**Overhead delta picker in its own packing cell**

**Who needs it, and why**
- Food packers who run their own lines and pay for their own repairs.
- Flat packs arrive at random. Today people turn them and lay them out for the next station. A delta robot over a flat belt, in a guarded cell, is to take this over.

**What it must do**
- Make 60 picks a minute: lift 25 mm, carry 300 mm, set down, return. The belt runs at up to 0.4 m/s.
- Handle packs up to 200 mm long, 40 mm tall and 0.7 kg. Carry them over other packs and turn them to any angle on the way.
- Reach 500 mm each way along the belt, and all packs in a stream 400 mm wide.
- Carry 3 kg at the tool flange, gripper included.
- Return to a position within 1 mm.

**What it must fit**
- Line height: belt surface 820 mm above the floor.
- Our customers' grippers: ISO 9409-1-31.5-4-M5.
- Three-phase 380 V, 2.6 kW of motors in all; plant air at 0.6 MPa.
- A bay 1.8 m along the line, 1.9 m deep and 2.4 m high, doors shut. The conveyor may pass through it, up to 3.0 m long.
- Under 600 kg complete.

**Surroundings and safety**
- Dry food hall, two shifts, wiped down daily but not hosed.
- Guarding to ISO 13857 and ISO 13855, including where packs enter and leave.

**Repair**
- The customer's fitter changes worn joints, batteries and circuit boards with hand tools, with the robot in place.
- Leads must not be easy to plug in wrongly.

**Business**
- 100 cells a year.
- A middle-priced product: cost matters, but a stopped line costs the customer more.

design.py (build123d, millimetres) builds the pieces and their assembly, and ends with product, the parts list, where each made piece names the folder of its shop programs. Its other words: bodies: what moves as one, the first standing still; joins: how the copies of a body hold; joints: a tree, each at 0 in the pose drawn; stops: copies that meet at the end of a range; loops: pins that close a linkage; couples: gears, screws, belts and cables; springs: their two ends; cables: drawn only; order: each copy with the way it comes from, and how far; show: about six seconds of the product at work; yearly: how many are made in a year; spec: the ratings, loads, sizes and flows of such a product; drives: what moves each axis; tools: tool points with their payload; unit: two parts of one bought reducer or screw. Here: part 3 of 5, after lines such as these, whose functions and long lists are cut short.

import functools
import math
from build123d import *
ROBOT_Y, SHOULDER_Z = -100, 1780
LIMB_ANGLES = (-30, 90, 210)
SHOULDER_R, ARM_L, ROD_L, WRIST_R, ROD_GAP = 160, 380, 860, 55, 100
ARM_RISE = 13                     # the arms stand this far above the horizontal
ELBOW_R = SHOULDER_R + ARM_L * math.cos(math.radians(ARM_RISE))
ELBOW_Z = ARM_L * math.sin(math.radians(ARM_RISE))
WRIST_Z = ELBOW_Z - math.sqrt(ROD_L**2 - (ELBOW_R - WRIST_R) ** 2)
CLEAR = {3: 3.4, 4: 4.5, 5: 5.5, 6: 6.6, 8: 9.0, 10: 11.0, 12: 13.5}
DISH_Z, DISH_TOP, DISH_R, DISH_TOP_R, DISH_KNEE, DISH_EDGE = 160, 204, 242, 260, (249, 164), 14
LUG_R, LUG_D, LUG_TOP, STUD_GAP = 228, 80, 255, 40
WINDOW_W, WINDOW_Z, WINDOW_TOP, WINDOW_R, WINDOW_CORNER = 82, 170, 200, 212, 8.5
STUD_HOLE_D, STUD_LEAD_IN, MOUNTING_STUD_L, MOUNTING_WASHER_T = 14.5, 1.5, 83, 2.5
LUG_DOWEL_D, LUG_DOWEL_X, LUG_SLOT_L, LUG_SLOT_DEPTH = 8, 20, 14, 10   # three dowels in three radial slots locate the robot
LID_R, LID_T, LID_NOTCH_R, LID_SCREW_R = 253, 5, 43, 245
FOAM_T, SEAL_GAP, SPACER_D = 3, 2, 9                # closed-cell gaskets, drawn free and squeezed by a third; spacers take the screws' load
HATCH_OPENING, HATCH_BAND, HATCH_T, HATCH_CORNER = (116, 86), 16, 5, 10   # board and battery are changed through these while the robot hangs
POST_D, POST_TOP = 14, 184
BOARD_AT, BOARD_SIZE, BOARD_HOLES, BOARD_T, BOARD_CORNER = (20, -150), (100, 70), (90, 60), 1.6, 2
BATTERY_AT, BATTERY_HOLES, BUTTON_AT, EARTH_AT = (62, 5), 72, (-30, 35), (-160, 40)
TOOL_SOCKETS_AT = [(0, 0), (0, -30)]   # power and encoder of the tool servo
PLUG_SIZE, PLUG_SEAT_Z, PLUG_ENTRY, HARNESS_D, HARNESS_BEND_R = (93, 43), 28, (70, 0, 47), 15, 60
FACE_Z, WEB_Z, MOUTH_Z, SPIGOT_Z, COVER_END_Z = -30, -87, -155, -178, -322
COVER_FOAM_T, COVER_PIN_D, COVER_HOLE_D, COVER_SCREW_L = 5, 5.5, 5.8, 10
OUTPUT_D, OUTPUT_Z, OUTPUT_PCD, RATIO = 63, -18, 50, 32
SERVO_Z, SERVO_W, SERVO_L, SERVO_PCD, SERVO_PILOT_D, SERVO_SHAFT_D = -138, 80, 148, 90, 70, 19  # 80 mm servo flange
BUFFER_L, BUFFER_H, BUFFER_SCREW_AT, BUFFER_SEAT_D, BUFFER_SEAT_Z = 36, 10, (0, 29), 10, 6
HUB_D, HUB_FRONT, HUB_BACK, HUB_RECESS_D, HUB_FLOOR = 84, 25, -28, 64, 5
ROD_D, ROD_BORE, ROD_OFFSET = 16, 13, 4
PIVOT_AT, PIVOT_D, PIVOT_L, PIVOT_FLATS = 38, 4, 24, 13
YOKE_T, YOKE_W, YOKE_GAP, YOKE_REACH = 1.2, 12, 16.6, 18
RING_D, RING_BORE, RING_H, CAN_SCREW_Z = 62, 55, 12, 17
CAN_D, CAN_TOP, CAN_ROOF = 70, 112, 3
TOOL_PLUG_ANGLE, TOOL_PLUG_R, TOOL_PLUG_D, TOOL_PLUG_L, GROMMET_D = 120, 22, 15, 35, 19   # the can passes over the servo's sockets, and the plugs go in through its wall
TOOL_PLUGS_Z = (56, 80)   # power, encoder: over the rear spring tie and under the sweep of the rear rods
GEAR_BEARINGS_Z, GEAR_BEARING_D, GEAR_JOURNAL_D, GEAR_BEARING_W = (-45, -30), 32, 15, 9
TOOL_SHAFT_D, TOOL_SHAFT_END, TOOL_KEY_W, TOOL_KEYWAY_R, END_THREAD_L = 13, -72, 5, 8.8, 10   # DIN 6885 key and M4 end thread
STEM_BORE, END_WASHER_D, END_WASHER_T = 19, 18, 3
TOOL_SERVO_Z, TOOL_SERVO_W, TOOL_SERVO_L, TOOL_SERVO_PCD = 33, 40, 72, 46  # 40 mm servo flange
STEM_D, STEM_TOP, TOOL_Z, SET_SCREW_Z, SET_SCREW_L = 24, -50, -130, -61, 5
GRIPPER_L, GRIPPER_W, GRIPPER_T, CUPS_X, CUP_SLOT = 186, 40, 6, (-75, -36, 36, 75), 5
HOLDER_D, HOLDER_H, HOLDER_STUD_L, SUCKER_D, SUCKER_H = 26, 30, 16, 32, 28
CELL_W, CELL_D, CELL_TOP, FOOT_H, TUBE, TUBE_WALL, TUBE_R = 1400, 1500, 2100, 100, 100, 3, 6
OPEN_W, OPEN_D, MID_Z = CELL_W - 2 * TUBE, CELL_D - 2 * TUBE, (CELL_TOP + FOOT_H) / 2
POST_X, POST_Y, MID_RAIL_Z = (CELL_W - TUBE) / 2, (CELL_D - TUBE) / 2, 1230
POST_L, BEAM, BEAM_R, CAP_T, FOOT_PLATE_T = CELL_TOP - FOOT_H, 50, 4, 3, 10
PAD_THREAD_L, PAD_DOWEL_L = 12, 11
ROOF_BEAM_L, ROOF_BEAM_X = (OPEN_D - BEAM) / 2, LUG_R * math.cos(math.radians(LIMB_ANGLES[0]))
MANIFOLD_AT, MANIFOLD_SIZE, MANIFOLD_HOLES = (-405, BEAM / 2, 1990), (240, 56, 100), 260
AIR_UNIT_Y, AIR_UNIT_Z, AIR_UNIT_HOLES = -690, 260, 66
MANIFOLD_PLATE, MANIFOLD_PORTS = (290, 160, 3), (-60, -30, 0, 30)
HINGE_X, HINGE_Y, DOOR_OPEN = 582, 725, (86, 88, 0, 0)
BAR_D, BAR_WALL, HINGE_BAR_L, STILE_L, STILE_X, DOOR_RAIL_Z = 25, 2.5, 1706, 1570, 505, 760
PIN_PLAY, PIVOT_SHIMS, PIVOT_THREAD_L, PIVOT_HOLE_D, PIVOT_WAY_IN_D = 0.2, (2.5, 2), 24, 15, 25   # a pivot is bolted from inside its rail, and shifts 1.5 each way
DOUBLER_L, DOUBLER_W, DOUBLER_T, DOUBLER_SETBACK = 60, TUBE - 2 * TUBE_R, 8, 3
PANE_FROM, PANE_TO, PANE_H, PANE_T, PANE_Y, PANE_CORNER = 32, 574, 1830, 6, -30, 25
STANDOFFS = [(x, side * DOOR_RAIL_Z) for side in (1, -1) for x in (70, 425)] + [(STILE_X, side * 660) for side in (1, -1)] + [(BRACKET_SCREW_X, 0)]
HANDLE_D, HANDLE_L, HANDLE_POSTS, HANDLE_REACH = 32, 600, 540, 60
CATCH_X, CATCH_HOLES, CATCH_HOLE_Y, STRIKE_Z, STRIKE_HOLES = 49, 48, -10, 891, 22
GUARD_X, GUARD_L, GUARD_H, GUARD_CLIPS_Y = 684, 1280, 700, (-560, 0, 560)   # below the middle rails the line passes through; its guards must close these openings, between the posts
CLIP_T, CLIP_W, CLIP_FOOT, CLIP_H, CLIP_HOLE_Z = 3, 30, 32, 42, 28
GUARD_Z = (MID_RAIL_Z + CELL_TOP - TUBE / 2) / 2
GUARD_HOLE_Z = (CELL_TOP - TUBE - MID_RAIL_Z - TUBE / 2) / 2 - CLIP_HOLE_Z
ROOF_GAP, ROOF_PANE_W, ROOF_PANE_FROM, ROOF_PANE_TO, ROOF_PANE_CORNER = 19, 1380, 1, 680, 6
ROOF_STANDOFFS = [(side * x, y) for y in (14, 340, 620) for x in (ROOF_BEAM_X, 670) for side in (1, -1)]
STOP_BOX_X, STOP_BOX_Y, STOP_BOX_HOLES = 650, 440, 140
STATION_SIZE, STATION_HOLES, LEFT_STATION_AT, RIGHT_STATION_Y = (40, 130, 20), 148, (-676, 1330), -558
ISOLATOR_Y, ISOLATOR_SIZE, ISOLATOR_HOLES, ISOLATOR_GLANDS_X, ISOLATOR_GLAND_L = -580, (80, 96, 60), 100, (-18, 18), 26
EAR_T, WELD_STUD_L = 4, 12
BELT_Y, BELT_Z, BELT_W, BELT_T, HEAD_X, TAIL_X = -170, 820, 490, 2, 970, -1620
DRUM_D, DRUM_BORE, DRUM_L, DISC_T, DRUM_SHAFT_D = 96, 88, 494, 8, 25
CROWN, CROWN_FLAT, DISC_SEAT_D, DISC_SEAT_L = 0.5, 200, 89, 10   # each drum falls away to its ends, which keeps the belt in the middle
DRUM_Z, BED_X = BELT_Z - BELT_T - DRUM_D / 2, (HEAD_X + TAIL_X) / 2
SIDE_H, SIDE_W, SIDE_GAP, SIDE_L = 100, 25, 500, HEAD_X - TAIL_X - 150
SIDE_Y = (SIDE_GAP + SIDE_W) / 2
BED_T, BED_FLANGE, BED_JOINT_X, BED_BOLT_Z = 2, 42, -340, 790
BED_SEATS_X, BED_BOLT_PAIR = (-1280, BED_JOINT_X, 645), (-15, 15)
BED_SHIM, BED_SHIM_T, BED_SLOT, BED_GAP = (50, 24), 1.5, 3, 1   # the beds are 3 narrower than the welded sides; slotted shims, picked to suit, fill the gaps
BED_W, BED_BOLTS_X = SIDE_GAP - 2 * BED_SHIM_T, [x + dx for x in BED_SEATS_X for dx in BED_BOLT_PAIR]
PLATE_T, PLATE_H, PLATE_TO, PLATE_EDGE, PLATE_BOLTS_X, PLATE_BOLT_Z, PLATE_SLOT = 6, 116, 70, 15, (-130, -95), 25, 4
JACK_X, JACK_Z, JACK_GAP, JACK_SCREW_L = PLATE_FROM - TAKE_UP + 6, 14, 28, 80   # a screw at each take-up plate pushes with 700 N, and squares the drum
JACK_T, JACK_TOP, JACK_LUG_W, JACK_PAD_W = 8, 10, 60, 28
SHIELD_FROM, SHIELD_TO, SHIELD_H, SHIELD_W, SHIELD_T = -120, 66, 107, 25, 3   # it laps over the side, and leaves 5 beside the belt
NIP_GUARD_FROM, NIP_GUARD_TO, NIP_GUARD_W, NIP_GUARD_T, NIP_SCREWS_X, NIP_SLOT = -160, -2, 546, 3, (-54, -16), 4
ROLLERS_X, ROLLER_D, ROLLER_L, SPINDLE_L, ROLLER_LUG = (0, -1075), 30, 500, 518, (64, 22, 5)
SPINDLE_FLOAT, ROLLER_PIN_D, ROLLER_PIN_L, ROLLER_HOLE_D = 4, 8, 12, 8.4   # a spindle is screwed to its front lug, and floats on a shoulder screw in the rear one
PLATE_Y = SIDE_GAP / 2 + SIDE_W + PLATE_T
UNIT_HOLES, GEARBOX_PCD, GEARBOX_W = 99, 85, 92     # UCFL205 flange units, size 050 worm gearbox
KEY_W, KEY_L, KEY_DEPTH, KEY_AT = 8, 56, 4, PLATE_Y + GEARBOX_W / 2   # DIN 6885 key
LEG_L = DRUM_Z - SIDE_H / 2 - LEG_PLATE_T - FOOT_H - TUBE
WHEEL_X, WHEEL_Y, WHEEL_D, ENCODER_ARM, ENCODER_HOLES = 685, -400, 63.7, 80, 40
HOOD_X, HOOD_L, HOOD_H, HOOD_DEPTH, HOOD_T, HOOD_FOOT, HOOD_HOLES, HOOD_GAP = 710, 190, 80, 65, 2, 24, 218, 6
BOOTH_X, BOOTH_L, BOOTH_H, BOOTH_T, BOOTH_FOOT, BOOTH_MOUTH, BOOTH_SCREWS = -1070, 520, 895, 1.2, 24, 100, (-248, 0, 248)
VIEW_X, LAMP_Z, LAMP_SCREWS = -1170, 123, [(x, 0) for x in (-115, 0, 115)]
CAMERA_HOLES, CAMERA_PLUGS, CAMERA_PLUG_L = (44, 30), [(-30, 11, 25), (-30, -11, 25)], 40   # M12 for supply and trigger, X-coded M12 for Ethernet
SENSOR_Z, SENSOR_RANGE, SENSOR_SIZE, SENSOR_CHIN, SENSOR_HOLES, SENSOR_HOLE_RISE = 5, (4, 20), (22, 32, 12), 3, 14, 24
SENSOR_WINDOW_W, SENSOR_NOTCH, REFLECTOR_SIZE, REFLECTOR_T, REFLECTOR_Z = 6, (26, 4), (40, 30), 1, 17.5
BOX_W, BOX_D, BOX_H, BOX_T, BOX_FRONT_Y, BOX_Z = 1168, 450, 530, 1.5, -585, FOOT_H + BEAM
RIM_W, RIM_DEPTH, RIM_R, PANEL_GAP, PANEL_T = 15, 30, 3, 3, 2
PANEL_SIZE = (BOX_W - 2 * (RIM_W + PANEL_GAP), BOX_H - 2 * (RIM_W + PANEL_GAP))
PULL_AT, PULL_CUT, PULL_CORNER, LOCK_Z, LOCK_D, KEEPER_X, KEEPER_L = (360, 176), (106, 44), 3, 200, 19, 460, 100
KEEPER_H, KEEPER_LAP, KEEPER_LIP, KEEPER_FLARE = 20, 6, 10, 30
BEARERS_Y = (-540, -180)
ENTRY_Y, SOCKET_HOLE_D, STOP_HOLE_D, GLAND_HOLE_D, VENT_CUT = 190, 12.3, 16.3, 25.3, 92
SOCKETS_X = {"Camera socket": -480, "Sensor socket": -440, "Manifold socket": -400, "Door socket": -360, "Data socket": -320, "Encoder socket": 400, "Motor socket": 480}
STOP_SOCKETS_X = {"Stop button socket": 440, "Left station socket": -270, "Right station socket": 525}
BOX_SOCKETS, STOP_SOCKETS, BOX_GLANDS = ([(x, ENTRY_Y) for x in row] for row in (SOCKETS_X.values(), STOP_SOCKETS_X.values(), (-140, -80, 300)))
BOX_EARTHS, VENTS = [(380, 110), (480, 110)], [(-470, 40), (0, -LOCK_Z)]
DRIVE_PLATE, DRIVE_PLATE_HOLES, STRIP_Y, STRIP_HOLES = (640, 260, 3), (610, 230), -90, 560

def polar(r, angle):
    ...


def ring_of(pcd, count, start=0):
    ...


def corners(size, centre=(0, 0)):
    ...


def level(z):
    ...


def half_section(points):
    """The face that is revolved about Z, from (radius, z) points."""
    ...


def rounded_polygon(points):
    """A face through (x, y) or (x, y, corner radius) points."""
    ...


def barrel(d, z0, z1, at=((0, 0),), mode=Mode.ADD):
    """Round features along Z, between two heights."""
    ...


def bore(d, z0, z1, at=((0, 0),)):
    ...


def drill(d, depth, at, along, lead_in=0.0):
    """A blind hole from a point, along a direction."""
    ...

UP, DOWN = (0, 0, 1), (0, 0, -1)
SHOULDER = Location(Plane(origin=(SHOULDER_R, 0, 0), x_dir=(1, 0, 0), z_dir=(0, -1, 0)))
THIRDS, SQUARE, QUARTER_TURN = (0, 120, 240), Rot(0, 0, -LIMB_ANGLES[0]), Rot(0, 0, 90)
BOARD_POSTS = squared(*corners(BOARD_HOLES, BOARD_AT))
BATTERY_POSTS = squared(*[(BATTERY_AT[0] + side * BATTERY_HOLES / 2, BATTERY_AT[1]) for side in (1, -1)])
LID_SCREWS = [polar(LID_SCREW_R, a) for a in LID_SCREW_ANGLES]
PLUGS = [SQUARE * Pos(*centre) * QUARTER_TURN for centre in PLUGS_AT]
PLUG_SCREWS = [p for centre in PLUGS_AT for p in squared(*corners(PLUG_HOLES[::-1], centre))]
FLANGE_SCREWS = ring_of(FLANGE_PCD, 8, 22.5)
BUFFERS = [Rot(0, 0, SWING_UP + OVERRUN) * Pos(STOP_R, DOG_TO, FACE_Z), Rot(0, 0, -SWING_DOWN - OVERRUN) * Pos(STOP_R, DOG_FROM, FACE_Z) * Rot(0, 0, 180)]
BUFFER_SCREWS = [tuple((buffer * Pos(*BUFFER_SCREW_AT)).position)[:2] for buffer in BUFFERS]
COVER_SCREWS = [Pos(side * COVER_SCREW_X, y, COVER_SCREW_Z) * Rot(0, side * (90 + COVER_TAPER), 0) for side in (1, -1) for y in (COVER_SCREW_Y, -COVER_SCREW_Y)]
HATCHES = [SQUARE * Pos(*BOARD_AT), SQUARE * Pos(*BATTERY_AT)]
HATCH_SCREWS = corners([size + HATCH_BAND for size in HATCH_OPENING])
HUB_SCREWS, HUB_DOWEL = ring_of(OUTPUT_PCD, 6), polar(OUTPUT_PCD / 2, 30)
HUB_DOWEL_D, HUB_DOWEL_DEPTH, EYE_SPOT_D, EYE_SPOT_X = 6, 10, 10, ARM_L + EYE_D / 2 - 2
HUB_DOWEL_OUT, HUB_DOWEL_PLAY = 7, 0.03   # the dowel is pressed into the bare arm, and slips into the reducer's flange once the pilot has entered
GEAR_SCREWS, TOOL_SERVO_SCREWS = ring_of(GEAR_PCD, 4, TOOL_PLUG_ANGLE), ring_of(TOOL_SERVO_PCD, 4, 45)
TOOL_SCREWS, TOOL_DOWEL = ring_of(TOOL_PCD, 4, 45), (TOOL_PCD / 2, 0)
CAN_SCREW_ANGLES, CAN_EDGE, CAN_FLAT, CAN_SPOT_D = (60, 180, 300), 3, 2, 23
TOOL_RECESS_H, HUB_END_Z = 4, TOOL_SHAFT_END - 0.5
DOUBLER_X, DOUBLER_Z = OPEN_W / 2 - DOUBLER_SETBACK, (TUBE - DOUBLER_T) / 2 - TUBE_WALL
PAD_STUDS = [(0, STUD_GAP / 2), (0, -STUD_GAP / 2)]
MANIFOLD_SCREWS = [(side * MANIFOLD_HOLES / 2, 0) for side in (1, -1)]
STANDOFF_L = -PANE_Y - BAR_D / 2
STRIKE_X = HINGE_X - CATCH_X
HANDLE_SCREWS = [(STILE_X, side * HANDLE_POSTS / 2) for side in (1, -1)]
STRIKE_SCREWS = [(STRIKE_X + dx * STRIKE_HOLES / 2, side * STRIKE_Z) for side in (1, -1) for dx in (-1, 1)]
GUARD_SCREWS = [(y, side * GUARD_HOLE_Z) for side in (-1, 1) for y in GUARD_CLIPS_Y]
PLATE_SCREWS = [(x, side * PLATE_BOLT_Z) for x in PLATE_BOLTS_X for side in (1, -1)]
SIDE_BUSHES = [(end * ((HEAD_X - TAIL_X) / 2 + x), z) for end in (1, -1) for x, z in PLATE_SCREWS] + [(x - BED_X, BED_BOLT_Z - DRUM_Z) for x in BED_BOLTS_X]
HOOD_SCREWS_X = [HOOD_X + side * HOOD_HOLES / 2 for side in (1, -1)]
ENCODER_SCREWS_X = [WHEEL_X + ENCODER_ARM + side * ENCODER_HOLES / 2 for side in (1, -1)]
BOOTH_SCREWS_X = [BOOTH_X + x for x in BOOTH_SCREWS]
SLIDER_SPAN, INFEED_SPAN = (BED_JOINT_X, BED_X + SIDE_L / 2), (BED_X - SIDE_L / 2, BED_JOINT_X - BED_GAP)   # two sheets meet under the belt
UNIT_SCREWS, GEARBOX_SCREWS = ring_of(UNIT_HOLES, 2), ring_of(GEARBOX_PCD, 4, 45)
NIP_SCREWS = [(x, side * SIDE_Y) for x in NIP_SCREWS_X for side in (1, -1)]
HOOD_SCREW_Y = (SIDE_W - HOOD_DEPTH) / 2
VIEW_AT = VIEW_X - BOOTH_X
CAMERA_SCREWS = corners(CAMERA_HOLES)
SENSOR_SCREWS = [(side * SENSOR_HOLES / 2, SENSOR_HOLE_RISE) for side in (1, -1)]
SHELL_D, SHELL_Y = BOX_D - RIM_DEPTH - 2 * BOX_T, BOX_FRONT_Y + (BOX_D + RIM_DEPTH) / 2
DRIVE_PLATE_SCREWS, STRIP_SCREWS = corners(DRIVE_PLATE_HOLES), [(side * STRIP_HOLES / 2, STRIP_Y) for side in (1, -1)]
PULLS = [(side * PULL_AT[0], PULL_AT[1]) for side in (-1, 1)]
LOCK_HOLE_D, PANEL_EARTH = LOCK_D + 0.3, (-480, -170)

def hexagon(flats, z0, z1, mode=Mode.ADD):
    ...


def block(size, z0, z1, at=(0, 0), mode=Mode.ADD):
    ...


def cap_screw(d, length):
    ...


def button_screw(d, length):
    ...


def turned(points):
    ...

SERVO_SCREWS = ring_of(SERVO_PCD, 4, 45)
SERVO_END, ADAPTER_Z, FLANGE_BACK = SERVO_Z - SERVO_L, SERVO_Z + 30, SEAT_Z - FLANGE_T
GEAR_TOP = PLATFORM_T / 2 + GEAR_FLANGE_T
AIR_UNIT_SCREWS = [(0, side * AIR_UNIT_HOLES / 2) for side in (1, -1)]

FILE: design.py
def make_air_unit():
    """Shut-off valve, filter and regulator; z = 0 is its back, Y is up, and the air enters at the front."""
    with BuildPart() as unit:
        block((20, AIR_UNIT_HOLES + 20), 0, 10)
        block((40, 40), 10, 50)
        for along, d, length in (((0, 1, 0), 34, 70), ((0, -1, 0), 34, 110), ((-1, 0, 0), 12, 26)):
            with Locations(Plane(origin=(0, 0, 30), z_dir=along)):
                barrel(d, 0, length)
        with Locations(Plane(origin=(-24, 0, 30), z_dir=(-1, 0, 0))):
            barrel(42, 0, 22)
        for d, z0, z1 in ((15, -16, 0), (15, 50, 60), (22, 60, 95), (12, 95, 118)):
            barrel(d, z0, z1)
        block((8, 18), 66, 90, (0, 11))
        bore(8, -16, 0)
        bore(6, 100, 118)
        bore(6, 0, 9, AIR_UNIT_SCREWS)
    return unit.part


def make_foot():
    return turned([(0, 0), (50, 0), (50, 8), (44, 14), (16, 28), (12, 40), (8, 40), (8, FOOT_H + 30), (0, FOOT_H + 30)])


def make_rail_plug():
    r = PIVOT_WAY_IN_D / 2
    return turned([(0, 0), (r - 1.5, 0), (r - 1.5, -6), (r - 0.5, -6), (r + 0.4, -TUBE_WALL), (r, -TUBE_WALL), (r, 0), (r + 2, 0), (r + 1, 1.5), (0, 1.5)])


def make_handle():
    """z = 0 is the pane; the bar runs along Y."""
    with BuildPart() as handle:
        with Locations((0, 0, HANDLE_REACH)):
            Cylinder(HANDLE_D / 2, HANDLE_L, rotation=(90, 0, 0))
        posts = [(0, y) for _, y in HANDLE_SCREWS]
        barrel(18, 0, HANDLE_REACH, posts)
        bore(6, 0, 14, posts)
    return handle.part


CATCH_FRONT = PANE_Y + 4


def make_catch():
    """z = 0 is the rail; y is measured from the hinge line."""
    with BuildPart() as catch:
        block((68, -4 - CATCH_FRONT), 0, 2, (0, (CATCH_FRONT - 4) / 2))
        for side in (1, -1):
            with Locations((side * 19.5, CATCH_FRONT + 6.2, 7.5)):
                Cylinder(6, 28, rotation=(0, 90, 0))
        bore(CLEAR[3], 0, 2, [(side * CATCH_HOLES / 2, CATCH_HOLE_Y) for side in (1, -1)])
    return catch.part


def make_door_switch():
    """An upper catch, with the sensor that reads the tag in its strike."""
    with BuildPart() as switch:
        add(make_catch())
        block((30, 14), 0, 9, (0, -5))
    return switch.part


def make_strike():
    """z = 0 is the pane."""
    with BuildPart() as strike:
        block((STRIKE_HOLES + 12, 16), 0, 4)
        block((9.6, 9), 4, 15)
        bore(4, 0, 4, [(side * STRIKE_HOLES / 2, 0) for side in (1, -1)])
    return strike.part


STOP_BOX_SCREWS = [(side * STOP_BOX_HOLES / 2, 0) for side in (1, -1)]


def make_stop_box():
    """z = 0 is its back."""
    with BuildPart() as box:
        block((STOP_BOX_HOLES + 24, 26), 0, 3)
        with BuildSketch():
            with Locations((0, -32)):
                RectangleRounded(100, 100, 8)
        extrude(amount=50)
        barrel(18, 50, 62, [(0, -40)])
        barrel(40, 62, 72, [(0, -40)])
        bore(CLEAR[6], 0, 3, STOP_BOX_SCREWS)
    return box.part


def make_belt():
    with BuildPart() as belt:
        with BuildSketch(Plane.XZ):
            SlotCenterToCenter(HEAD_X - TAIL_X, DRUM_D + 2 * BELT_T)
            SlotCenterToCenter(HEAD_X - TAIL_X, DRUM_D, mode=Mode.SUBTRACT)
        extrude(amount=BELT_W / 2, both=True)
    return belt.part


def make_unit_housing():
    with BuildPart() as housing:
        extrude(rounded_polygon([(88, 0, 14), (0, 37, 34), (-88, 0, 14), (0, -37, 34)]), amount=13)
        barrel(64, 0, 27)
        for d, z0, z1 in ((44, 0, 8), (52, 8, 23), (44, 23, 27)):
            bore(d, z0, z1)
        bore(CLEAR[10], 0, 13, UNIT_SCREWS)
    return housing.part


def make_unit_insert():
    with BuildPart() as insert:
        barrel(34, 2, 36)
        barrel(51.94, 8.05, 22.95)
        bore(DRUM_SHAFT_D + 0.02, 2, 36)
        drill(6, 17, (0, 0, 31.5), (1, 0, 0))
    return insert.part


TERMINAL_BOX, MOTOR_GLAND = (50, -175, 137), (-14, -190, 122)


def make_gearmotor():
    """Worm gearbox on the head drum, with its motor hanging below; z = 0 is the end plate."""
    worm, middle = Plane(origin=(50, 0, GEARBOX_W / 2), x_dir=(1, 0, 0), z_dir=(0, -1, 0)), (12, 0)
    feet, lid = corners((124, 100), middle), Plane(origin=TERMINAL_BOX)
    with BuildPart() as case:
        with BuildSketch():
            with Locations(middle):
                RectangleRounded(144, 120, 10)
        extrude(amount=GEARBOX_W)
        with BuildSketch(level(GEARBOX_W)):   # pockets between rim, ribs, feet and the bearing cover's bosses
            with Locations(middle):
                RectangleRounded(132, 108, 6)
            Circle(48, mode=Mode.SUBTRACT)
            with PolarLocations(0, 4, 45):
                Rectangle(5, 200, align=(Align.CENTER, Align.MIN), mode=Mode.SUBTRACT)
            with Locations(*feet, *ring_of(92, 8, 22.5)):
                Circle(8, mode=Mode.SUBTRACT)
        extrude(amount=-10, mode=Mode.SUBTRACT)
        bore(8.5, GEARBOX_W - 10, GEARBOX_W, feet)
        bore(11, GEARBOX_W - 6, GEARBOX_W, ring_of(92, 8, 22.5))
        with Locations(*[(x, y, GEARBOX_W - 6) for x, y in ring_of(92, 8, 22.5)]):
            add(cap_screw(5, 8))
        with Locations(worm):   # end cap, input flange, finned frame and fan cowl
            for d, z0, z1 in ((56, -63, -58), (70, 58, 80), (140, 80, 98), (118, 98, 250), (124, 280, 322)):
                barrel(d, z0, z1)
            bore(47, -63, -61)
            with PolarLocations(60, 20):
                block((12, 3), 104, 246)
            with PolarLocations(48, 4, 45):
                block((32, 5), 66, 80)
        with BuildSketch(worm.offset(250)):   # end shield
            RegularPolygon(68, 8, major_radius=False, rotation=22.5)
        extrude(amount=30)
        with Locations(lid):   # terminal box
            block((84, 90), -34, 0)
        with BuildSketch(lid):
            Rectangle(80, 86)
            with Locations(*corners((84, 90))):
                Rectangle(24, 24, mode=Mode.SUBTRACT)
        extrude(amount=12, taper=20)
        with Locations(*[lid * Pos(x, y) for x, y in corners((73, 79))]):
            add(button_screw(4, 6))
        with Locations(Plane(origin=MOTOR_GLAND, z_dir=(1, 0, 0))):
            barrel(22, 0, 22)
            bore(6.6, 0, 20)
        for d, z0, z1 in ((40, 0, GEARBOX_W), (78, 25, 67), (62, GEARBOX_W - 4, GEARBOX_W)):
            bore(d, z0, z1)
        for z0, z1 in ((0, 14), (GEARBOX_W - 14, GEARBOX_W)):
            bore(8, z0, z1, GEARBOX_SCREWS)
    return case.part


def make_worm_wheel():
    with BuildPart() as wheel:
        barrel(39.94, 0.5, GEARBOX_W)
        barrel(76, 25.1, 66.9)
        bore(DRUM_SHAFT_D + 0.02, 0, GEARBOX_W)
        block((7, KEY_W), 0, GEARBOX_W, (DRUM_SHAFT_D / 2 - 0.2, 0), Mode.SUBTRACT)
    return wheel.part


def make_key():
    with BuildPart() as key:
        with BuildSketch(Plane.YZ.offset(DRUM_SHAFT_D / 2 - KEY_DEPTH)):
            SlotOverall(KEY_L, KEY_W, rotation=90)
        extrude(amount=7)
    return key.part


def make_sensor():
    """Origin in the lens, which looks along -Z; Y is up, where the lead leaves."""
    w, h, d = SENSOR_SIZE
    with BuildPart() as sensor:
        with BuildSketch():
            with Locations((0, h / 2 - SENSOR_CHIN)):
                RectangleRounded(w, h, 2)
        extrude(amount=d)
        bore(4, 0, 0.5)
        bore(3, 0, 7, SENSOR_SCREWS)
    return sensor.part


def make_reflector():
    with BuildPart() as reflector:
        block(REFLECTOR_SIZE, 0, REFLECTOR_T)
    return reflector.part


def make_return_roller():
    with BuildPart() as roller:
        barrel(ROLLER_D, -ROLLER_L / 2, ROLLER_L / 2)
        bore(12.05, -ROLLER_L / 2, ROLLER_L / 2)
        bore(ROLLER_D - 3, 12 - ROLLER_L / 2, ROLLER_L / 2 - 12)
    return roller.part


def make_roller_spindle():
    with BuildPart() as spindle:
        barrel(12, -SPINDLE_L / 2, SPINDLE_L / 2)
        for side in (1, -1):
            barrel(16, side * (ROLLER_L / 2 - 14), side * (ROLLER_L / 2 - 12.1))
            bore(6, side * (SPINDLE_L / 2 - 15), side * SPINDLE_L / 2)
    return spindle.part

WHEEL_Z, ENCODER_FOOT_Z, ENCODER_FOOT_T = WHEEL_D / 2, WHEEL_Y - BELT_Y + SIDE_Y, 4


def make_belt_encoder():
    """Origin in the wheel, Z to the front."""
    with BuildPart() as encoder:
        with BuildSketch(level(10)):
            with Locations((ENCODER_ARM / 2, 0)):
                SlotCenterToCenter(ENCODER_ARM, 22)
        extrude(amount=6)
        barrel(38, 16, 52)
        barrel(26, 16, 44, [(ENCODER_ARM, 0)])
        with Locations(Plane(origin=(ENCODER_ARM, -WHEEL_Z, ENCODER_FOOT_Z), x_dir=(1, 0, 0), z_dir=(0, 1, 0))):
            block((20, 17), 0, WHEEL_Z)
            block((ENCODER_HOLES + 16, 17), 0, ENCODER_FOOT_T)
            bore(CLEAR[5], 0, ENCODER_FOOT_T, ring_of(ENCODER_HOLES, 2))
        bore(6.05, 10, 30)
        bore(26, 30, 34)
    return encoder.part


def make_measuring_wheel():
    with BuildPart() as wheel:
        barrel(WHEEL_D, -14, 6)
        for z0, z1 in ((-14, -6), (-2, 6)):
            bore(WHEEL_D - 12, z0, z1)
        for d, z0, z1 in ((16, -10, 9), (6, 9, 30.1), (24, 30.1, 33.9)):
            barrel(d, z0, z1)
    return wheel.part


def make_camera():
    """z = 0 is its back."""
    with BuildPart() as camera:
        with BuildSketch():
            RectangleRounded(60, 44, 4)
        extrude(amount=50)
        barrel(34, 50, 90)
        with Locations(*[Plane(origin=at, z_dir=(-1, 0, 0)) for at in CAMERA_PLUGS]):
            barrel(15, 0, CAMERA_PLUG_L)
        bore(4, 0, 8, CAMERA_SCREWS)
    return camera.part


LAMP_L, LAMP_W = 270, 22


def make_lamp():
    """z = 0 is its back."""
    with BuildPart() as lamp:
        block((LAMP_L, LAMP_W), 0, LAMP_W)
        bore(4, 0, 8, LAMP_SCREWS)
    return lamp.part


def vent(depth):
    """Louvred filter that snaps into a square cut-out; z = 0 is the sheet's face."""
    with BuildPart() as part:
        with BuildSketch():
            RectangleRounded(VENT_CUT + 24, VENT_CUT + 24, 4)
        extrude(amount=8)
        with BuildSketch():
            RectangleRounded(VENT_CUT - 0.2, VENT_CUT - 0.2, 2)
        extrude(amount=-depth)
        block((30, VENT_CUT + 1), -BOX_T - 2, -BOX_T)
        block((VENT_CUT - 4, VENT_CUT - 4), -depth, 5, mode=Mode.SUBTRACT)
        with GridLocations(0, 11, 1, 8):
            block((VENT_CUT - 10, 4), 5, 8, mode=Mode.SUBTRACT)
    return part.part


def make_outlet_filter():
    return vent(16)


def make_filter_fan():
    with BuildPart() as fan:
        add(vent(50))
        barrel(36, -50, -25)
        with PolarLocations(VENT_CUT / 4, 4):
            block((VENT_CUT / 2 - 2, 4), -50, -46)
    return fan.part


STATION_STUDS, ISOLATOR_STUDS = ring_of(STATION_HOLES, 2, 90), ring_of(ISOLATOR_HOLES, 2)
STATION_GLAND = (-STATION_SIZE[0] / 2, -20, STATION_SIZE[2] / 2)


def enclosure(size, ears, studs):
    """z = 0 is its back; two ears sit over weld studs, and are relieved for their flanges."""
    with BuildPart() as case:
        with BuildSketch():
            RectangleRounded(*size[:2], 6)
        extrude(amount=size[2])
        with BuildSketch():
            RectangleRounded(*ears, 4)
        extrude(amount=EAR_T)
        bore(CLEAR[5], 0, EAR_T, studs)
        bore(7.5, 0, 1, studs)
    return case.part


def make_stop_station():
    """Mushroom at +Y, then reset and start; the lead leaves its -X side."""
    d = STATION_SIZE[2]
    with BuildPart() as station:
        add(enclosure(STATION_SIZE, (20, STATION_HOLES + 16), STATION_STUDS))
        barrel(18, d, d + 12, [(0, 42)])
        barrel(32, d + 12, d + 22, [(0, 42)])
        barrel(22, d, d + 4, [(0, -4), (0, -38)])
        with Locations(Plane(origin=STATION_GLAND, z_dir=(-1, 0, 0))):
            barrel(14, 0, 14)
            bore(6.1, 0, 14)
    return station.part


def make_isolator():
    """In its own case, with two glands below."""
    _, h, d = ISOLATOR_SIZE
    with BuildPart() as switch:
        add(enclosure(ISOLATOR_SIZE, (ISOLATOR_HOLES + 16, 20), ISOLATOR_STUDS))
        barrel(22, d, d + 9)
        with Locations(*[Plane(origin=(x, -h / 2, d / 2), z_dir=(0, -1, 0)) for x in ISOLATOR_GLANDS_X]):
            barrel(30, 0, ISOLATOR_GLAND_L)
            bore(HARNESS_D + 0.1, 0, ISOLATOR_GLAND_L)
    return switch.part


def make_weld_stud():
    return turned([(0, 0), (3.25, 0), (3.25, 0.8), (2.5, 0.8), (2.5, WELD_STUD_L), (0, WELD_STUD_L)])


def make_isolator_handle():
    with BuildPart() as handle:
        barrel(64, 0, 13)
        barrel(44, 13, 18)
        block((12, 52), 18, 32)
        bore(22, 0, 11)
    return handle.part


STRIP_H, STRIP_FOOT, STRIP_TOP, STRIP_BARB = 44, 4, 45, 0.6
RAIL_W, RAIL_BASE_W, RAIL_H, RAIL_T = 35, 27, 7.5, 1   # EN 60715 top-hat rail


def make_terminal_rail():
    """z = 0 is the drive plate."""
    with BuildPart() as rail:
        block((STRIP_HOLES + 20, RAIL_BASE_W), 0, RAIL_H, (0, STRIP_Y))
        block((STRIP_HOLES + 20, RAIL_W), RAIL_H - RAIL_T, RAIL_H, (0, STRIP_Y))
        block((STRIP_HOLES + 20, RAIL_BASE_W - 2 * RAIL_T), RAIL_T, RAIL_H, (0, STRIP_Y), Mode.SUBTRACT)
        bore(CLEAR[5], 0, RAIL_T, STRIP_SCREWS)
    return rail.part


def make_terminal_strip():
    """A row of terminals, whose feet hook behind the rail's flanges."""
    with BuildPart() as strip:
        block((STRIP_HOLES - 30, STRIP_H), STRIP_FOOT, STRIP_TOP, (0, STRIP_Y))
        block((STRIP_HOLES, RAIL_W), RAIL_H - RAIL_T, RAIL_H, (0, STRIP_Y), Mode.SUBTRACT)
        block((STRIP_HOLES, RAIL_W - 2 * STRIP_BARB), STRIP_FOOT, RAIL_H, (0, STRIP_Y), Mode.SUBTRACT)
    return strip.part


def make_earth_stud():
    return turned([(0, 0), (6.5, 0), (6.5, 2), (2.5, 2), (2.5, 12), (0, 12)])


def make_cabinet_socket(d=12):
    """Round panel socket with its cable's plug screwed on; z = 0 is the panel's face."""
    r = d / 2
    with BuildPart() as socket:
        revolve(half_section([(0, -10), (r, -10), (r, 8), (r + 1.5, 8), (r + 1.5, 20), (r + 0.5, 20), (r + 0.5, 38), (r - 1.5, 44), (0, 44)]), Axis.Z)
        hexagon(d + 5, 0, 4)
    return socket.part


def make_pull():
    """Recessed pull; z = 0 is the panel's face."""
    w, h = PULL_CUT
    with BuildPart() as pull:
        with BuildSketch():
            RectangleRounded(w + 16, h + 14, 4)
        extrude(amount=2.5)
        with BuildSketch():
            RectangleRounded(w - 0.2, h - 0.2, PULL_CORNER)
        extrude(amount=-18)
        block((30, h + 1), -PANEL_T, -PANEL_T - 2)
        with BuildSketch(level(-16)):
            RectangleRounded(w - 4, h - 4, 2)
        extrude(amount=16, mode=Mode.SUBTRACT)
        block((w - 16, h - 14), 0, 2.5, (0, -3), Mode.SUBTRACT)
    return pull.part


LOCK_END, CAM_Z, CAM_T, CAM_L, CAM_SQUARE, LOCK_TURN = -28, -RIM_DEPTH - BOX_T, 3, 45, 8, 90


def make_lock():
    """z = 0 is the panel's face; a notch in its end stops the plug after a quarter turn."""
    with BuildPart() as lock:
        revolve(half_section([(6, LOCK_END), (LOCK_D / 2, LOCK_END), (LOCK_D / 2, 0), (14, 0), (12, 5), (8, 5), (8, 0), (6, 0)]), Axis.Z)
        notch = [(0, 0), *[polar(LOCK_D, angle) for angle in (-15, LOCK_TURN / 2, LOCK_TURN + 15)]]
        extrude(level(LOCK_END) * rounded_polygon(notch), amount=3.1, mode=Mode.SUBTRACT)
    return lock.part


def make_lock_plug():
    with BuildPart() as plug:
        barrel(15.9, 0, 5)
        barrel(11.9, CAM_Z, 0)
        extrude(level(LOCK_END) * rounded_polygon([(0, 0), polar(9, -15), polar(9, 15)]), amount=3)
        block((CAM_SQUARE, CAM_SQUARE), CAM_Z - CAM_T + 0.2, CAM_Z)
        block((2, 9), 1, 5, mode=Mode.SUBTRACT)
        bore(5, CAM_Z - CAM_T, CAM_Z + 8)
    return plug.part


def make_lock_cam():
    """Its bevelled flanks ride up behind the cabinet's front, and draw the panel onto its gasket."""
    section = [(9, CAM_Z - CAM_T), (9, CAM_Z - 2), (5, CAM_Z), (-5, CAM_Z), (-9, CAM_Z - 2), (-9, CAM_Z - CAM_T)]
    with BuildPart() as cam:
        extrude(Plane.XZ.offset(9) * rounded_polygon(section), amount=CAM_L + 9, dir=(0, 1, 0))
        block((CAM_SQUARE + 0.05, CAM_SQUARE + 0.05), CAM_Z - CAM_T, CAM_Z, mode=Mode.SUBTRACT)
    return cam.part


# ======== Where the copies stand ========

SIDES, FLIP, HALF_TURN = (1, -1), Rot(180, 0, 0), Rot(0, 0, 180)
FACING = Rot(90, 0, 0)   # Z toward the front, Y up

ROBOT = Pos(0, ROBOT_Y, SHOULDER_Z)
LIMBS = [ROBOT * Rot(0, 0, angle) for angle in LIMB_ANGLES]
BASE = LIMBS[0]
LID = BASE * Pos(0, 0, DISH_TOP + SEAL_GAP)
HATCH_SEATS, PLUG_SEATS = ([LID * Pos(0, 0, LID_T) * place for place in places] for places in (HATCHES, PLUGS))
SHOULDERS = [limb * SHOULDER for limb in LIMBS]
ARMS = [shoulder * Rot(0, 0, ARM_RISE) for shoulder in SHOULDERS]
RODS = [limb * Location(Plane(origin=(ELBOW_R, side * ROD_GAP / 2, ELBOW_Z), x_dir=(0, side, 0), z_dir=(WRIST_R - ELBOW_R, 0, WRIST_Z - ELBOW_Z)))
        for limb in LIMBS for side in SIDES]   # origin in the upper ball, Z down the rod, X away from its twin
ENDS = [end for rod_at in RODS for end in (rod_at, rod_at * Pos(0, 0, ROD_L) * FLIP)]
PIVOTS = [end * Pos(0, 0, PIVOT_AT) for end in ENDS]
BRIDGES = [pivot * Rot(0, -90, 0) * Pos(0, 0, YOKE_REACH + YOKE_T) for pivot in PIVOTS]
TIES = [(4 * k + end, 4 * k + end + 2) for k in range(3) for end in (0, 1)]   # the two rod ends that each spring joins
PLATFORM, TOOL = BASE * Pos(0, 0, WRIST_Z), ROBOT * Pos(0, 0, WRIST_Z)
TOOL_DRIVE = PLATFORM * Rot(0, 0, TOOL_PLUG_ANGLE)
TOOL_SOCKETS = [ROBOT * Pos(*at, DISH_Z) * FLIP for at in TOOL_SOCKETS_AT]
CAN_PORTS = [TOOL_DRIVE * Pos(0, 0, z) * Rot(0, 90, 0) for z in TOOL_PLUGS_Z]
TOOL_PLUGS = ("Tool plug", "Tool encoder plug")
GRIPPER = TOOL * Pos(0, 0, TOOL_Z)
HOLDERS = [GRIPPER * Pos(x, 0, -GRIPPER_T) for x in CUPS_X]
PADS = [limb * Pos(LUG_R, 0, LUG_TOP) for limb in LIMBS]

FEET = [Pos(x, y) for x, y in corners((2 * POST_X, 2 * POST_Y))]
LOW_Z, HIGH_Z, ROOF_Z = FOOT_H + TUBE / 2, CELL_TOP - TUBE / 2, CELL_TOP - BEAM / 2
DOOR_RAILS = [turn * place for turn in (Location(), HALF_TURN) for place in (Pos(0, -POST_Y, LOW_Z), Pos(0, -POST_Y, HIGH_Z) * Rot(0, 180, 0))]
CATCHES, SWITCHES = ([rail * Pos(side * CATCH_X, POST_Y - HINGE_Y, TUBE / 2) for rail in DOOR_RAILS[high::2] for side in SIDES] for high in (0, 1))
HINGES = [turn * Pos(-side * HINGE_X, -HINGE_Y, MID_Z) * Rot(0, 90 - 90 * side, 0) for turn in (Location(), HALF_TURN) for side in SIDES]
PIVOT_SEATS = [Pos(hinge.position) * turn * Pos(0, 0, FOOT_H + TUBE - MID_Z) for hinge in HINGES for turn in (Location(), FLIP)]   # lower, upper
DOORS = [hinge * Rot(0, 0, -angle) for hinge, angle in zip(HINGES, DOOR_OPEN)]
PANES = [door * Pos(0, PANE_Y, 0) * FACING for door in DOORS]
GUARDS = [turn * Pos(GUARD_X, 0, GUARD_Z) * Location(Plane.YZ) for turn in (Location(), HALF_TURN)]
ROOF_PANES = [turn * Pos(0, 0, CELL_TOP + ROOF_GAP) for turn in (Location(), HALF_TURN)]   # rear, front
STOP_BOX = Pos(STOP_BOX_X, STOP_BOX_Y, MID_RAIL_Z - TUBE / 2 - CLIP_HOLE_Z) * Location(Plane.YZ)
ISOLATOR = Pos(-CELL_W / 2, ISOLATOR_Y, MID_RAIL_Z) * HALF_TURN * Location(Plane.YZ)
STATIONS = [Pos(-CELL_W / 2, *LEFT_STATION_AT) * HALF_TURN * Location(Plane.YZ), Pos(CELL_W / 2, RIGHT_STATION_Y, MID_RAIL_Z) * Location(Plane.YZ) * QUARTER_TURN]
LEG_FEET = [Pos(x, BELT_Y + side * SIDE_Y, FOOT_H + TUBE) for side in SIDES for x in (POST_X, -POST_X)]
MANIFOLD = Pos(*MANIFOLD_AT) * FACING
AIR_UNIT = Pos(-CELL_W / 2 - CLIP_HOLE_Z, AIR_UNIT_Y, AIR_UNIT_Z) * FACING

BELT_ENDS = [Pos(HEAD_X, BELT_Y, DRUM_Z), Pos(TAIL_X, BELT_Y, DRUM_Z) * HALF_TURN]
DRUMS = [Pos(x, BELT_Y, DRUM_Z) * FACING for x in (HEAD_X, TAIL_X)]
PLATES = [Location(Plane(origin=(x, BELT_Y + side * (PLATE_Y - PLATE_T), DRUM_Z), x_dir=(end, 0, 0), z_dir=(0, side, 0)))
          for x, end in ((HEAD_X, 1), (TAIL_X, -1)) for side in (-1, 1)]
GEARBOX, *UNITS = [plate * Pos(0, 0, PLATE_T) for plate in PLATES]
BED_BOLT_AT = [Pos(x, BELT_Y + side * (SIDE_Y + SIDE_W / 2), BED_BOLT_Z) * Rot(-90 * side, 0, 0) for side in SIDES for x in BED_BOLTS_X]
JACKS = [plate * Location(Plane(origin=(JACK_X, 0, JACK_Z), x_dir=(0, -1, 0), z_dir=(-1, 0, 0))) for plate in PLATES[2:]]   # origin in the screw's tip
ROLLERS = [Pos(x, BELT_Y, DRUM_Z - (SIDE_H + ROLLER_D) / 2) * FACING for x in ROLLERS_X]
ROLLER_LUGS = [roller * Rot(0, 90 - 90 * side, 0) * Pos(0, 0, SPINDLE_L / 2 + gap) for roller in ROLLERS for side, gap in zip(SIDES, (0, SPINDLE_FLOAT))]   # front, rear
HOOD = Pos(HOOD_X, BELT_Y - SIDE_Y - HOOD_SCREW_Y, BELT_Z)
ENCODER = Pos(WHEEL_X, WHEEL_Y, BELT_Z + WHEEL_Z) * FACING
SIDE_TOPS = [Pos(0, BELT_Y + side * SIDE_Y, BELT_Z) for side in SIDES]   # rear, front
BOOTH = Pos(BOOTH_X, BELT_Y, BELT_Z)
BOOTH_WALLS = [BOOTH * Pos(0, side * SIDE_GAP / 2) * Rot(0, 0, -90 * side) for side in SIDES]
LAMPS = [BOOTH * Pos(VIEW_AT, side * SIDE_GAP / 2, LAMP_Z) * Rot(90 * side, 0, 0) for side in SIDES]
CAMERA = BOOTH * Pos(VIEW_AT, 0, BOOTH_H) * FLIP
SENSOR = BOOTH * Pos(VIEW_AT, SIDE_GAP / 2 + BOOTH_T, SENSOR_Z) * HALF_TURN * FACING
BOX_FRONT = Pos(0, BOX_FRONT_Y, BOX_Z + BOX_H / 2) * FACING
BOX_BACK = Pos(0, BOX_FRONT_Y + BOX_D - BOX_T, BOX_Z + BOX_H / 2) * Rot(-90, 0, 0)
PLATE_FACE = BOX_BACK * FLIP * Pos(0, 0, STANDOFF_L + DRIVE_PLATE[2])
PANEL, LOCK = BOX_FRONT * Rot(0, 180, 0), BOX_FRONT * Pos(0, LOCK_Z)
KEEPERS = [BOX_FRONT * Pos(side * KEEPER_X, KEEPER_LAP - PANEL_SIZE[1] / 2) * QUARTER_TURN for side in SIDES]


def on(frames, points, z=0, turn=Location()):
    """Places at (x, y) points of each frame."""
    return [frame * Pos(x, y, z) * turn for frame in (frames if isinstance(frames, list) else [frames]) for x, y in points]


def each(frames, *offsets):
    return [frame * offset for frame in frames for offset in offsets]


ORIGIN = [(0, 0)]
PLACES = {
    "Base": [BASE],
    "Lid gasket": on(BASE, ORIGIN, DISH_TOP),
    "Lid": [LID],
    "Gasket spacer": on(BASE, LID_SCREWS, DISH_TOP) + on(HATCH_SEATS, HATCH_SCREWS),
    "Lid screw": on(LID, LID_SCREWS, LID_T),
    "Hatch gasket": HATCH_SEATS,
    "Hatch": on(HATCH_SEATS, ORIGIN, SEAL_GAP),
    "Hatch screw": on(HATCH_SEATS, HATCH_SCREWS, SEAL_GAP + HATCH_T),
    "Earth lug": on(ROBOT, [EARTH_AT], POST_TOP, Rot(0, 0, -90)) + on(BOX_BACK, BOX_EARTHS, 0, FLIP * Rot(0, 0, -90)) + on(PANEL, [PANEL_EARTH], PANEL_T + 2),
    "Earth screw": on(ROBOT, [EARTH_AT], POST_TOP + 1) + on(BOX_BACK, BOX_EARTHS, BOX_T),
    "Earth nut": on(BOX_BACK, BOX_EARTHS, -1, FLIP) + on(PANEL, [PANEL_EARTH], PANEL_T + 3),
    "Power socket": PLUG_SEATS[:1],
    "Power plug": PLUG_SEATS[:1],
    "Signal socket": PLUG_SEATS[1:],
    "Signal plug": PLUG_SEATS[1:],
    "Plug screw": on(LID, PLUG_SCREWS, LID_T + 4),
    "Brake board": on(ROBOT, [BOARD_AT], POST_TOP),
    "Battery": on(ROBOT, [BATTERY_AT], POST_TOP, QUARTER_TURN),
    "Board screw": on(BASE, BOARD_POSTS, POST_TOP + BOARD_T) + on(BASE, BATTERY_POSTS, POST_TOP + 2),
    "Brake button": on(ROBOT, [BUTTON_AT], DISH_Z, FLIP),
    "Tool socket": TOOL_SOCKETS[:1],
    "Tool encoder socket": TOOL_SOCKETS[1:],
    **{name: [socket * Pos(0, 0, 4), port * Pos(0, 0, TOOL_PLUG_R)] for name, socket, port in zip(TOOL_PLUGS, TOOL_SOCKETS, CAN_PORTS)},
    "Grommet": on(CAN_PORTS, ORIGIN, CAN_D / 2 - CAN_FLAT),
    **{name: SHOULDERS for name in ("Reducer case", "Reducer seal", "Reducer input", "Input bearing", "Servo case", "Servo stator", "Servo rotor",
                                    "Front bearing", "Rear bearing", "Servo brake", "Servo encoder", "Motor cover")},
    "Output bearing": each(SHOULDERS, Pos(0, 0, -52), Pos(0, 0, -69)),
    "Reducer output": ARMS,
    "Reducer screw": on(SHOULDERS, FLANGE_SCREWS, FLANGE_BACK, FLIP),
    "Face plug": on(SHOULDERS, FLANGE_SCREWS, FACE_Z),
    "Servo screw": on(SHOULDERS, SERVO_SCREWS, SERVO_Z - 8, FLIP),
    "Cover gasket": on(SHOULDERS, ORIGIN, MOUTH_Z - COVER_FOAM_T),
    "Cover screw": each(SHOULDERS, *COVER_SCREWS),
    "Buffer screw": on(SHOULDERS, BUFFER_SCREWS, FACE_Z + BUFFER_SEAT_Z),
    "Buffer": each(SHOULDERS, *BUFFERS),
    "Upper arm": ARMS,
    "Hub screw": on(ARMS, HUB_SCREWS, HUB_FLOOR),
    "Hub dowel": on(ARMS, [HUB_DOWEL], OUTPUT_Z - HUB_DOWEL_OUT),
    "Crossbar": on(ARMS, [(ARM_L, 0)]),
    "Crossbar screw": on(ARMS, [(EYE_SPOT_X, 0)], 0, Rot(0, 90, 0)),
    "Ball stud": each(ENDS, Rot(0, 90, 0)),
    "Rod tube": RODS,
    "Socket": each(ENDS, Pos(ROD_OFFSET, 0, 0)),
    "Wear cup": each(ENDS, Rot(0, -90, 0)),
    "Pivot pin": each(PIVOTS, FACING * Pos(0, 0, -PIVOT_L / 2)),
    "Pivot bush": each(PIVOTS, *[Rot(90 * side, 0, 0) * Pos(0, 0, PIVOT_FLATS / 2) for side in SIDES]),
    "Yoke": each(PIVOTS, Rot(0, 90, 0)),
    "Spring plug": BRIDGES,
    "Yoke screw": on(BRIDGES, ORIGIN, -YOKE_T, FLIP),
    "Tie spring": [BRIDGES[end] for end, _ in TIES],
    **{name: [PLATFORM] for name in ("Platform", "Motor can")},
    **{name: [TOOL_DRIVE] for name in ("Tool gear case", "Tool gear input", "Tool servo case", "Tool servo stator", "Tool servo rotor")},
    "Tool gear bearing": [PLATFORM * Pos(0, 0, z) for z in GEAR_BEARINGS_Z],
    "Tool gear screw": on(PLATFORM, GEAR_SCREWS, GEAR_TOP),
    "Tool servo screw": on(TOOL_DRIVE, TOOL_SERVO_SCREWS, TOOL_SERVO_Z + 5),
    "Can screw": [PLATFORM * Rot(0, 0, angle) * Pos(CAN_D / 2, 0, CAN_SCREW_Z) * Rot(0, 90, 0) for angle in CAN_SCREW_ANGLES],
    "Tool gear output": [TOOL],
    "Tool flange": [TOOL],
    "End washer": on(TOOL, ORIGIN, HUB_END_Z, FLIP),
    "End screw": on(TOOL, ORIGIN, HUB_END_Z - END_WASHER_T, FLIP),
    "Flange set screw": on(TOOL, [(-TOOL_SHAFT_D / 2 - SET_SCREW_L, 0)], SET_SCREW_Z, Rot(0, -90, 0)),
    "Tool dowel": on(GRIPPER, [TOOL_DOWEL], -GRIPPER_T),
    "Gripper bar": [GRIPPER],
    "Gripper screw": on(GRIPPER, TOOL_SCREWS, -GRIPPER_T, FLIP),
    "Green cup holder": HOLDERS[:3],
    "Orange cup holder": HOLDERS[3:],
    "Holder nut": on(HOLDERS, ORIGIN, GRIPPER_T),
    "Fitting": on(HOLDERS, ORIGIN, HOLDER_STUD_L),
    "Suction cup": on(HOLDERS, ORIGIN, -HOLDER_H),

    "Post": on(FEET, ORIGIN, MID_Z, Rot(0, 90, 0)),
    "Post cap": on(FEET, ORIGIN, CELL_TOP),
    "Foot plate": on(FEET, ORIGIN, FOOT_H - FOOT_PLATE_T),
    "Foot": FEET,
    "Foot nut": on(FEET, ORIGIN, FOOT_H - FOOT_PLATE_T, FLIP),
    "Door rail": DOOR_RAILS,
    "Pivot doubler": each(DOOR_RAILS, *[Pos(side * DOUBLER_X, 0, DOUBLER_Z) * Rot(0, 90 - 90 * side, 0) for side in SIDES]),
    "Side rail": [Pos(side * POST_X, 0, z) * Rot(0, 0, 90) for side in SIDES for z in (LOW_Z, MID_RAIL_Z, HIGH_Z)],
    "Cross tube": [Pos(0, 0, ROOF_Z)] + [Pos(0, y, BOX_Z - BEAM / 2) for y in BEARERS_Y],
    "Roof beam": [Pos(x, y, ROOF_Z) * QUARTER_TURN for x, y in corners((2 * ROOF_BEAM_X, BEAM + ROOF_BEAM_L))],
    "Roof bridge": [Pos(0, ROBOT_Y + LUG_R, ROOF_Z)],
    "Mounting pad": PADS,
    "Mounting stud": on(PADS, PAD_STUDS, PAD_THREAD_L - 1),
    "Mounting dowel": on(PADS, [(LUG_DOWEL_X, 0)], PAD_DOWEL_L, FLIP),
    "Mounting washer": on(PADS, PAD_STUDS, WINDOW_TOP - LUG_TOP, FLIP),
    "Mounting nut": on(PADS, PAD_STUDS, WINDOW_TOP - LUG_TOP - MOUNTING_WASHER_T, FLIP),
    "Manifold plate": on(MANIFOLD, ORIGIN, -MANIFOLD_PLATE[2]),
    "Manifold": [MANIFOLD],
    "Manifold screw": on(MANIFOLD, MANIFOLD_SCREWS, 6),
    "Manifold nut": on(MANIFOLD, MANIFOLD_SCREWS, -MANIFOLD_PLATE[2], FLIP),
    "Air unit": [AIR_UNIT],
    "Air unit screw": on(AIR_UNIT, AIR_UNIT_SCREWS, -CLIP_T, FLIP),
    "Door pivot": [seat * Pos(0, 0, PIVOT_SHIMS[k % 2]) for k, seat in enumerate(PIVOT_SEATS)],
    "Lower shim": PIVOT_SEATS[::2],
    "Upper shim": PIVOT_SEATS[1::2],
    "Pivot screw": on(PIVOT_SEATS, ORIGIN, -TUBE_WALL - DOUBLER_T, FLIP),
    "Rail plug": on(PIVOT_SEATS[1::2], ORIGIN, -TUBE, FLIP),
    "Door bush": each(DOORS, *[Rot(90 - 90 * side, 0, 0) * Pos(0, 0, -HINGE_BAR_L / 2) for side in SIDES]),
    "Hinge bar": DOORS,
    "Pane bracket": DOORS,
    "Door bar": each(DOORS, *[Pos(0, 0, side * DOOR_RAIL_Z) for side in SIDES]),
    "Stile": on(DOORS, [(STILE_X, 0)]),
    "Stile cap": each(DOORS, *[Rot(90 - 90 * side, 0, 0) * Pos(STILE_X, 0, STILE_L / 2) for side in SIDES]),
    "Standoff": on(PANES, STANDOFFS, -STANDOFF_L),
    "Door pane": PANES,
    "Pane screw": on(PANES, STANDOFFS, PANE_T) + on(GUARDS, GUARD_SCREWS, PANE_T),
    "Handle": on(PANES, [(STILE_X, 0)], PANE_T),
    "Handle screw": on(PANES, HANDLE_SCREWS, 0, FLIP),
    "Strike": on(PANES, [(STRIKE_X, side * STRIKE_Z) for side in SIDES], 0, FLIP),
    "Strike screw": on(PANES, STRIKE_SCREWS, PANE_T),
    "Catch": CATCHES,
    "Door switch": SWITCHES,
    "Catch screw": on(CATCHES + SWITCHES, [(side * CATCH_HOLES / 2, CATCH_HOLE_Y) for side in SIDES], 2),
    "Guard pane": GUARDS,
    "Roof standoff": on(ROOF_PANES, ROOF_STANDOFFS, -ROOF_GAP),
    "Roof pane": ROOF_PANES,
    "Roof screw": on(ROOF_PANES, ROOF_STANDOFFS, PANE_T),
    "Guard clip": [turn * Pos(GUARD_X, y, GUARD_Z) * Rot(90 - 90 * side, 0, 0) * Pos(0, 0, -GUARD_HOLE_Z - CLIP_HOLE_Z)
                   for turn in (Location(), HALF_TURN) for side in SIDES for y in GUARD_CLIPS_Y]
                  + [Pos(STOP_BOX_X, STOP_BOX_Y + side * STOP_BOX_HOLES / 2, MID_RAIL_Z - TUBE / 2) * FLIP for side in SIDES]
                  + on(AIR_UNIT, [(CLIP_HOLE_Z, y) for _, y in AIR_UNIT_SCREWS], 0, Rot(0, -90, 0)),
    "Clip nut": on(GUARDS, GUARD_SCREWS, -CLIP_T, FLIP) + on(STOP_BOX, STOP_BOX_SCREWS, -CLIP_T, FLIP),
    "Stop button": [STOP_BOX],
    "Stop button screw": on(STOP_BOX, STOP_BOX_SCREWS, 3),
    "Stop station": STATIONS,
    "Isolator": [ISOLATOR],
    "Isolator handle": on(ISOLATOR, ORIGIN, ISOLATOR_SIZE[2]),
    **{name: on(STATIONS, STATION_STUDS, z) + on(ISOLATOR, ISOLATOR_STUDS, z) for name, z in (("Weld stud", 0), ("Stud nut", EAR_T))},

    "Conveyor leg": [foot * Pos(0, 0, LEG_L / 2) * Rot(0, 0, 90) * Rot(0, 90, 0) for foot in LEG_FEET],
    "Leg plate": on(LEG_FEET, ORIGIN, LEG_L),
    "Conveyor side": [Pos(BED_X, BELT_Y + side * SIDE_Y, DRUM_Z) for side in SIDES],

    "Side bush": [Pos(BED_X + x, BELT_Y + side * SIDE_GAP / 2, DRUM_Z + z) * Rot(-90 * side, 0, 0) for side in SIDES for x, z in SIDE_BUSHES],
    **{name: [Location(Plane(origin=(sum(span) / 2, BELT_Y, BELT_Z - BELT_T), x_dir=(0, 1, 0), z_dir=DOWN))] for name, span in (("Slider bed", SLIDER_SPAN), ("Infeed bed", INFEED_SPAN))},
    "Bed bolt": BED_BOLT_AT,
    "Bed nut": on(BED_BOLT_AT, ORIGIN, -SIDE_W - BED_SHIM_T - BED_T, FLIP),
    "Bed shim": [Pos(x, BELT_Y + (side * (BED_W + BED_SHIM_T) + BED_SHIM_T) / 2, BED_BOLT_Z) * FACING for side in SIDES for x in BED_SEATS_X],
    "End plate": PLATES[:2],
    "Take-up plate": PLATES[2:],
    "Drum shield": [end * Pos(0, turn * side * SIDE_Y) for end, turn in zip(BELT_ENDS, SIDES) for side in (-1, 1)],
    "Nip guard": on(BELT_ENDS, ORIGIN, -SHIELD_H / 2 - NIP_GUARD_T),
    "Nip guard screw": on(BELT_ENDS, NIP_SCREWS, -SHIELD_H / 2 - NIP_GUARD_T, FLIP),
    "Jack pad": on(JACKS, ORIGIN, -JACK_T),
    "Jack lug": on(JACKS, ORIGIN, JACK_GAP),
    "Jack nut": on(JACKS, ORIGIN, JACK_GAP + JACK_T),
    "Jack screw": on(JACKS, ORIGIN, JACK_SCREW_L),
    "Roller lug": ROLLER_LUGS,
    "Roller spindle": ROLLERS,
    "Return roller": ROLLERS,
    "Roller screw": on(ROLLER_LUGS[::2], ORIGIN, ROLLER_LUG[2]),
    "Roller shoulder screw": on(ROLLER_LUGS[1::2], ORIGIN, ROLLER_PIN_L - SPINDLE_FLOAT),
    "Plate screw": on(PLATES, PLATE_SCREWS, PLATE_T),
    "Drum tube": DRUMS,
    "Drum disc": each(DRUMS, *[Pos(0, 0, side * (DRUM_L / 2 - DISC_SEAT_L + DISC_T / 2)) for side in SIDES]),
    "Head shaft": DRUMS[:1],
    "Tail shaft": DRUMS[1:],
    "Key": on(DRUMS[0], ORIGIN, KEY_AT),
    "Unit housing": UNITS,
    "Unit insert": UNITS,
    "Unit set screw": on(UNITS, [(DRUM_SHAFT_D / 2 + 6, 0)], 31.5, Rot(0, 90, 0)),
    "Unit screw": on(UNITS, UNIT_SCREWS, 13),
    "Unit nut": on(UNITS, UNIT_SCREWS, -PLATE_T, FLIP),
    "Gearmotor": [GEARBOX],
    "Worm wheel": [GEARBOX],
    "Gearbox screw": on(PLATES[0], GEARBOX_SCREWS, 0, FLIP),
    "Belt": [Pos(BED_X, BELT_Y, DRUM_Z)],
    "Sensor hood": [HOOD],
    "Sensor hood back": [HOOD * Pos(0, HOOD_DEPTH / 2 + HOOD_T) * FACING],
    "Belt encoder": [ENCODER],
    "Measuring wheel": [ENCODER],
    # The rear side's spare holes are closed with the same screws
    "Encoder screw": [top * Pos(x, 0, z) for top, z in zip(SIDE_TOPS, (0, ENCODER_FOOT_T)) for x in ENCODER_SCREWS_X],
    "Hood screw": [top * Pos(x, 0, z) for top, z in zip(SIDE_TOPS, (0, HOOD_T)) for x in HOOD_SCREWS_X] + on(SIDE_TOPS, [(x, 0) for x in BOOTH_SCREWS_X], BOOTH_T),
    "Camera hood rear": BOOTH_WALLS[:1],
    "Camera hood front": BOOTH_WALLS[1:],
    "Camera hood end": [BOOTH * turn * Pos(BOOTH_L / 2 - BOOTH_T, 0, (BOOTH_H + BOOTH_MOUTH) / 2) * Location(Plane.YZ) for turn in (Location(), HALF_TURN)],
    "Camera hood roof": on(BOOTH, ORIGIN, BOOTH_H),
    "Camera": [CAMERA],
    "Camera screw": on(CAMERA, CAMERA_SCREWS, -BOOTH_T, FLIP),
    "Lamp": LAMPS,
    "Lamp screw": on(LAMPS, LAMP_SCREWS, -BOOTH_T, FLIP),
    "Trigger sensor": [SENSOR],
    "Sensor screw": on(SENSOR, SENSOR_SCREWS, -BOOTH_T, FLIP),
    "Reflector": [BOOTH * Pos(VIEW_AT, -SIDE_GAP / 2, REFLECTOR_Z) * HALF_TURN * FACING],

    "Cabinet shell": [Pos(0, SHELL_Y, BOX_Z + BOX_H) * FLIP],
    "Cabinet floor": [Pos(0, SHELL_Y, BOX_Z)],
    "Cabinet front": on(BOX_FRONT, ORIGIN, -RIM_DEPTH - BOX_T),
    "Rim rail": [BOX_FRONT * Rot(0, 0, angle) * Pos(0, (BOX_H - RIM_W) / 2, -RIM_DEPTH / 2) for angle in (0, 180)],
    "Rim stile": [BOX_FRONT * Rot(0, 0, angle) * Pos(0, (BOX_W - RIM_W) / 2, -RIM_DEPTH / 2) for angle in (90, 270)],
    "Cabinet back": [BOX_BACK],
    **{name: on(BOX_BACK, [at], BOX_T) for name, at in zip(SOCKETS_X, BOX_SOCKETS)},
    **{name: on(BOX_BACK, [at], BOX_T) for name, at in zip(STOP_SOCKETS_X, STOP_SOCKETS)},
    "Stop socket nut": on(BOX_BACK, STOP_SOCKETS, 0, FLIP),
    "Socket nut": on(BOX_BACK, BOX_SOCKETS, 0, FLIP),
    "Gland": on(BOX_BACK, BOX_GLANDS, BOX_T),
    "Gland nut": on(BOX_BACK, BOX_GLANDS, 0, FLIP),
    "Filter fan": on(BOX_BACK, VENTS[:1], BOX_T),
    "Outlet filter": on(BOX_BACK, VENTS[1:], BOX_T),
    "Plate standoff": on(BOX_BACK, DRIVE_PLATE_SCREWS, 0, FLIP),
    "Drive plate": on(PLATE_FACE, ORIGIN, -DRIVE_PLATE[2]),
    "Drive plate screw": on(PLATE_FACE, DRIVE_PLATE_SCREWS),
    "Terminal rail": [PLATE_FACE],
    "Terminal strip": [PLATE_FACE],
    "Strip screw": on(PLATE_FACE, STRIP_SCREWS, RAIL_T),
    "Panel gasket": on(BOX_FRONT, ORIGIN, -RIM_DEPTH),
    "Cabinet panel": [PANEL],
    "Earth stud": on(PANEL, [PANEL_EARTH], PANEL_T),
    "Panel keeper": KEEPERS,
    "Pull": on(BOX_FRONT, PULLS),
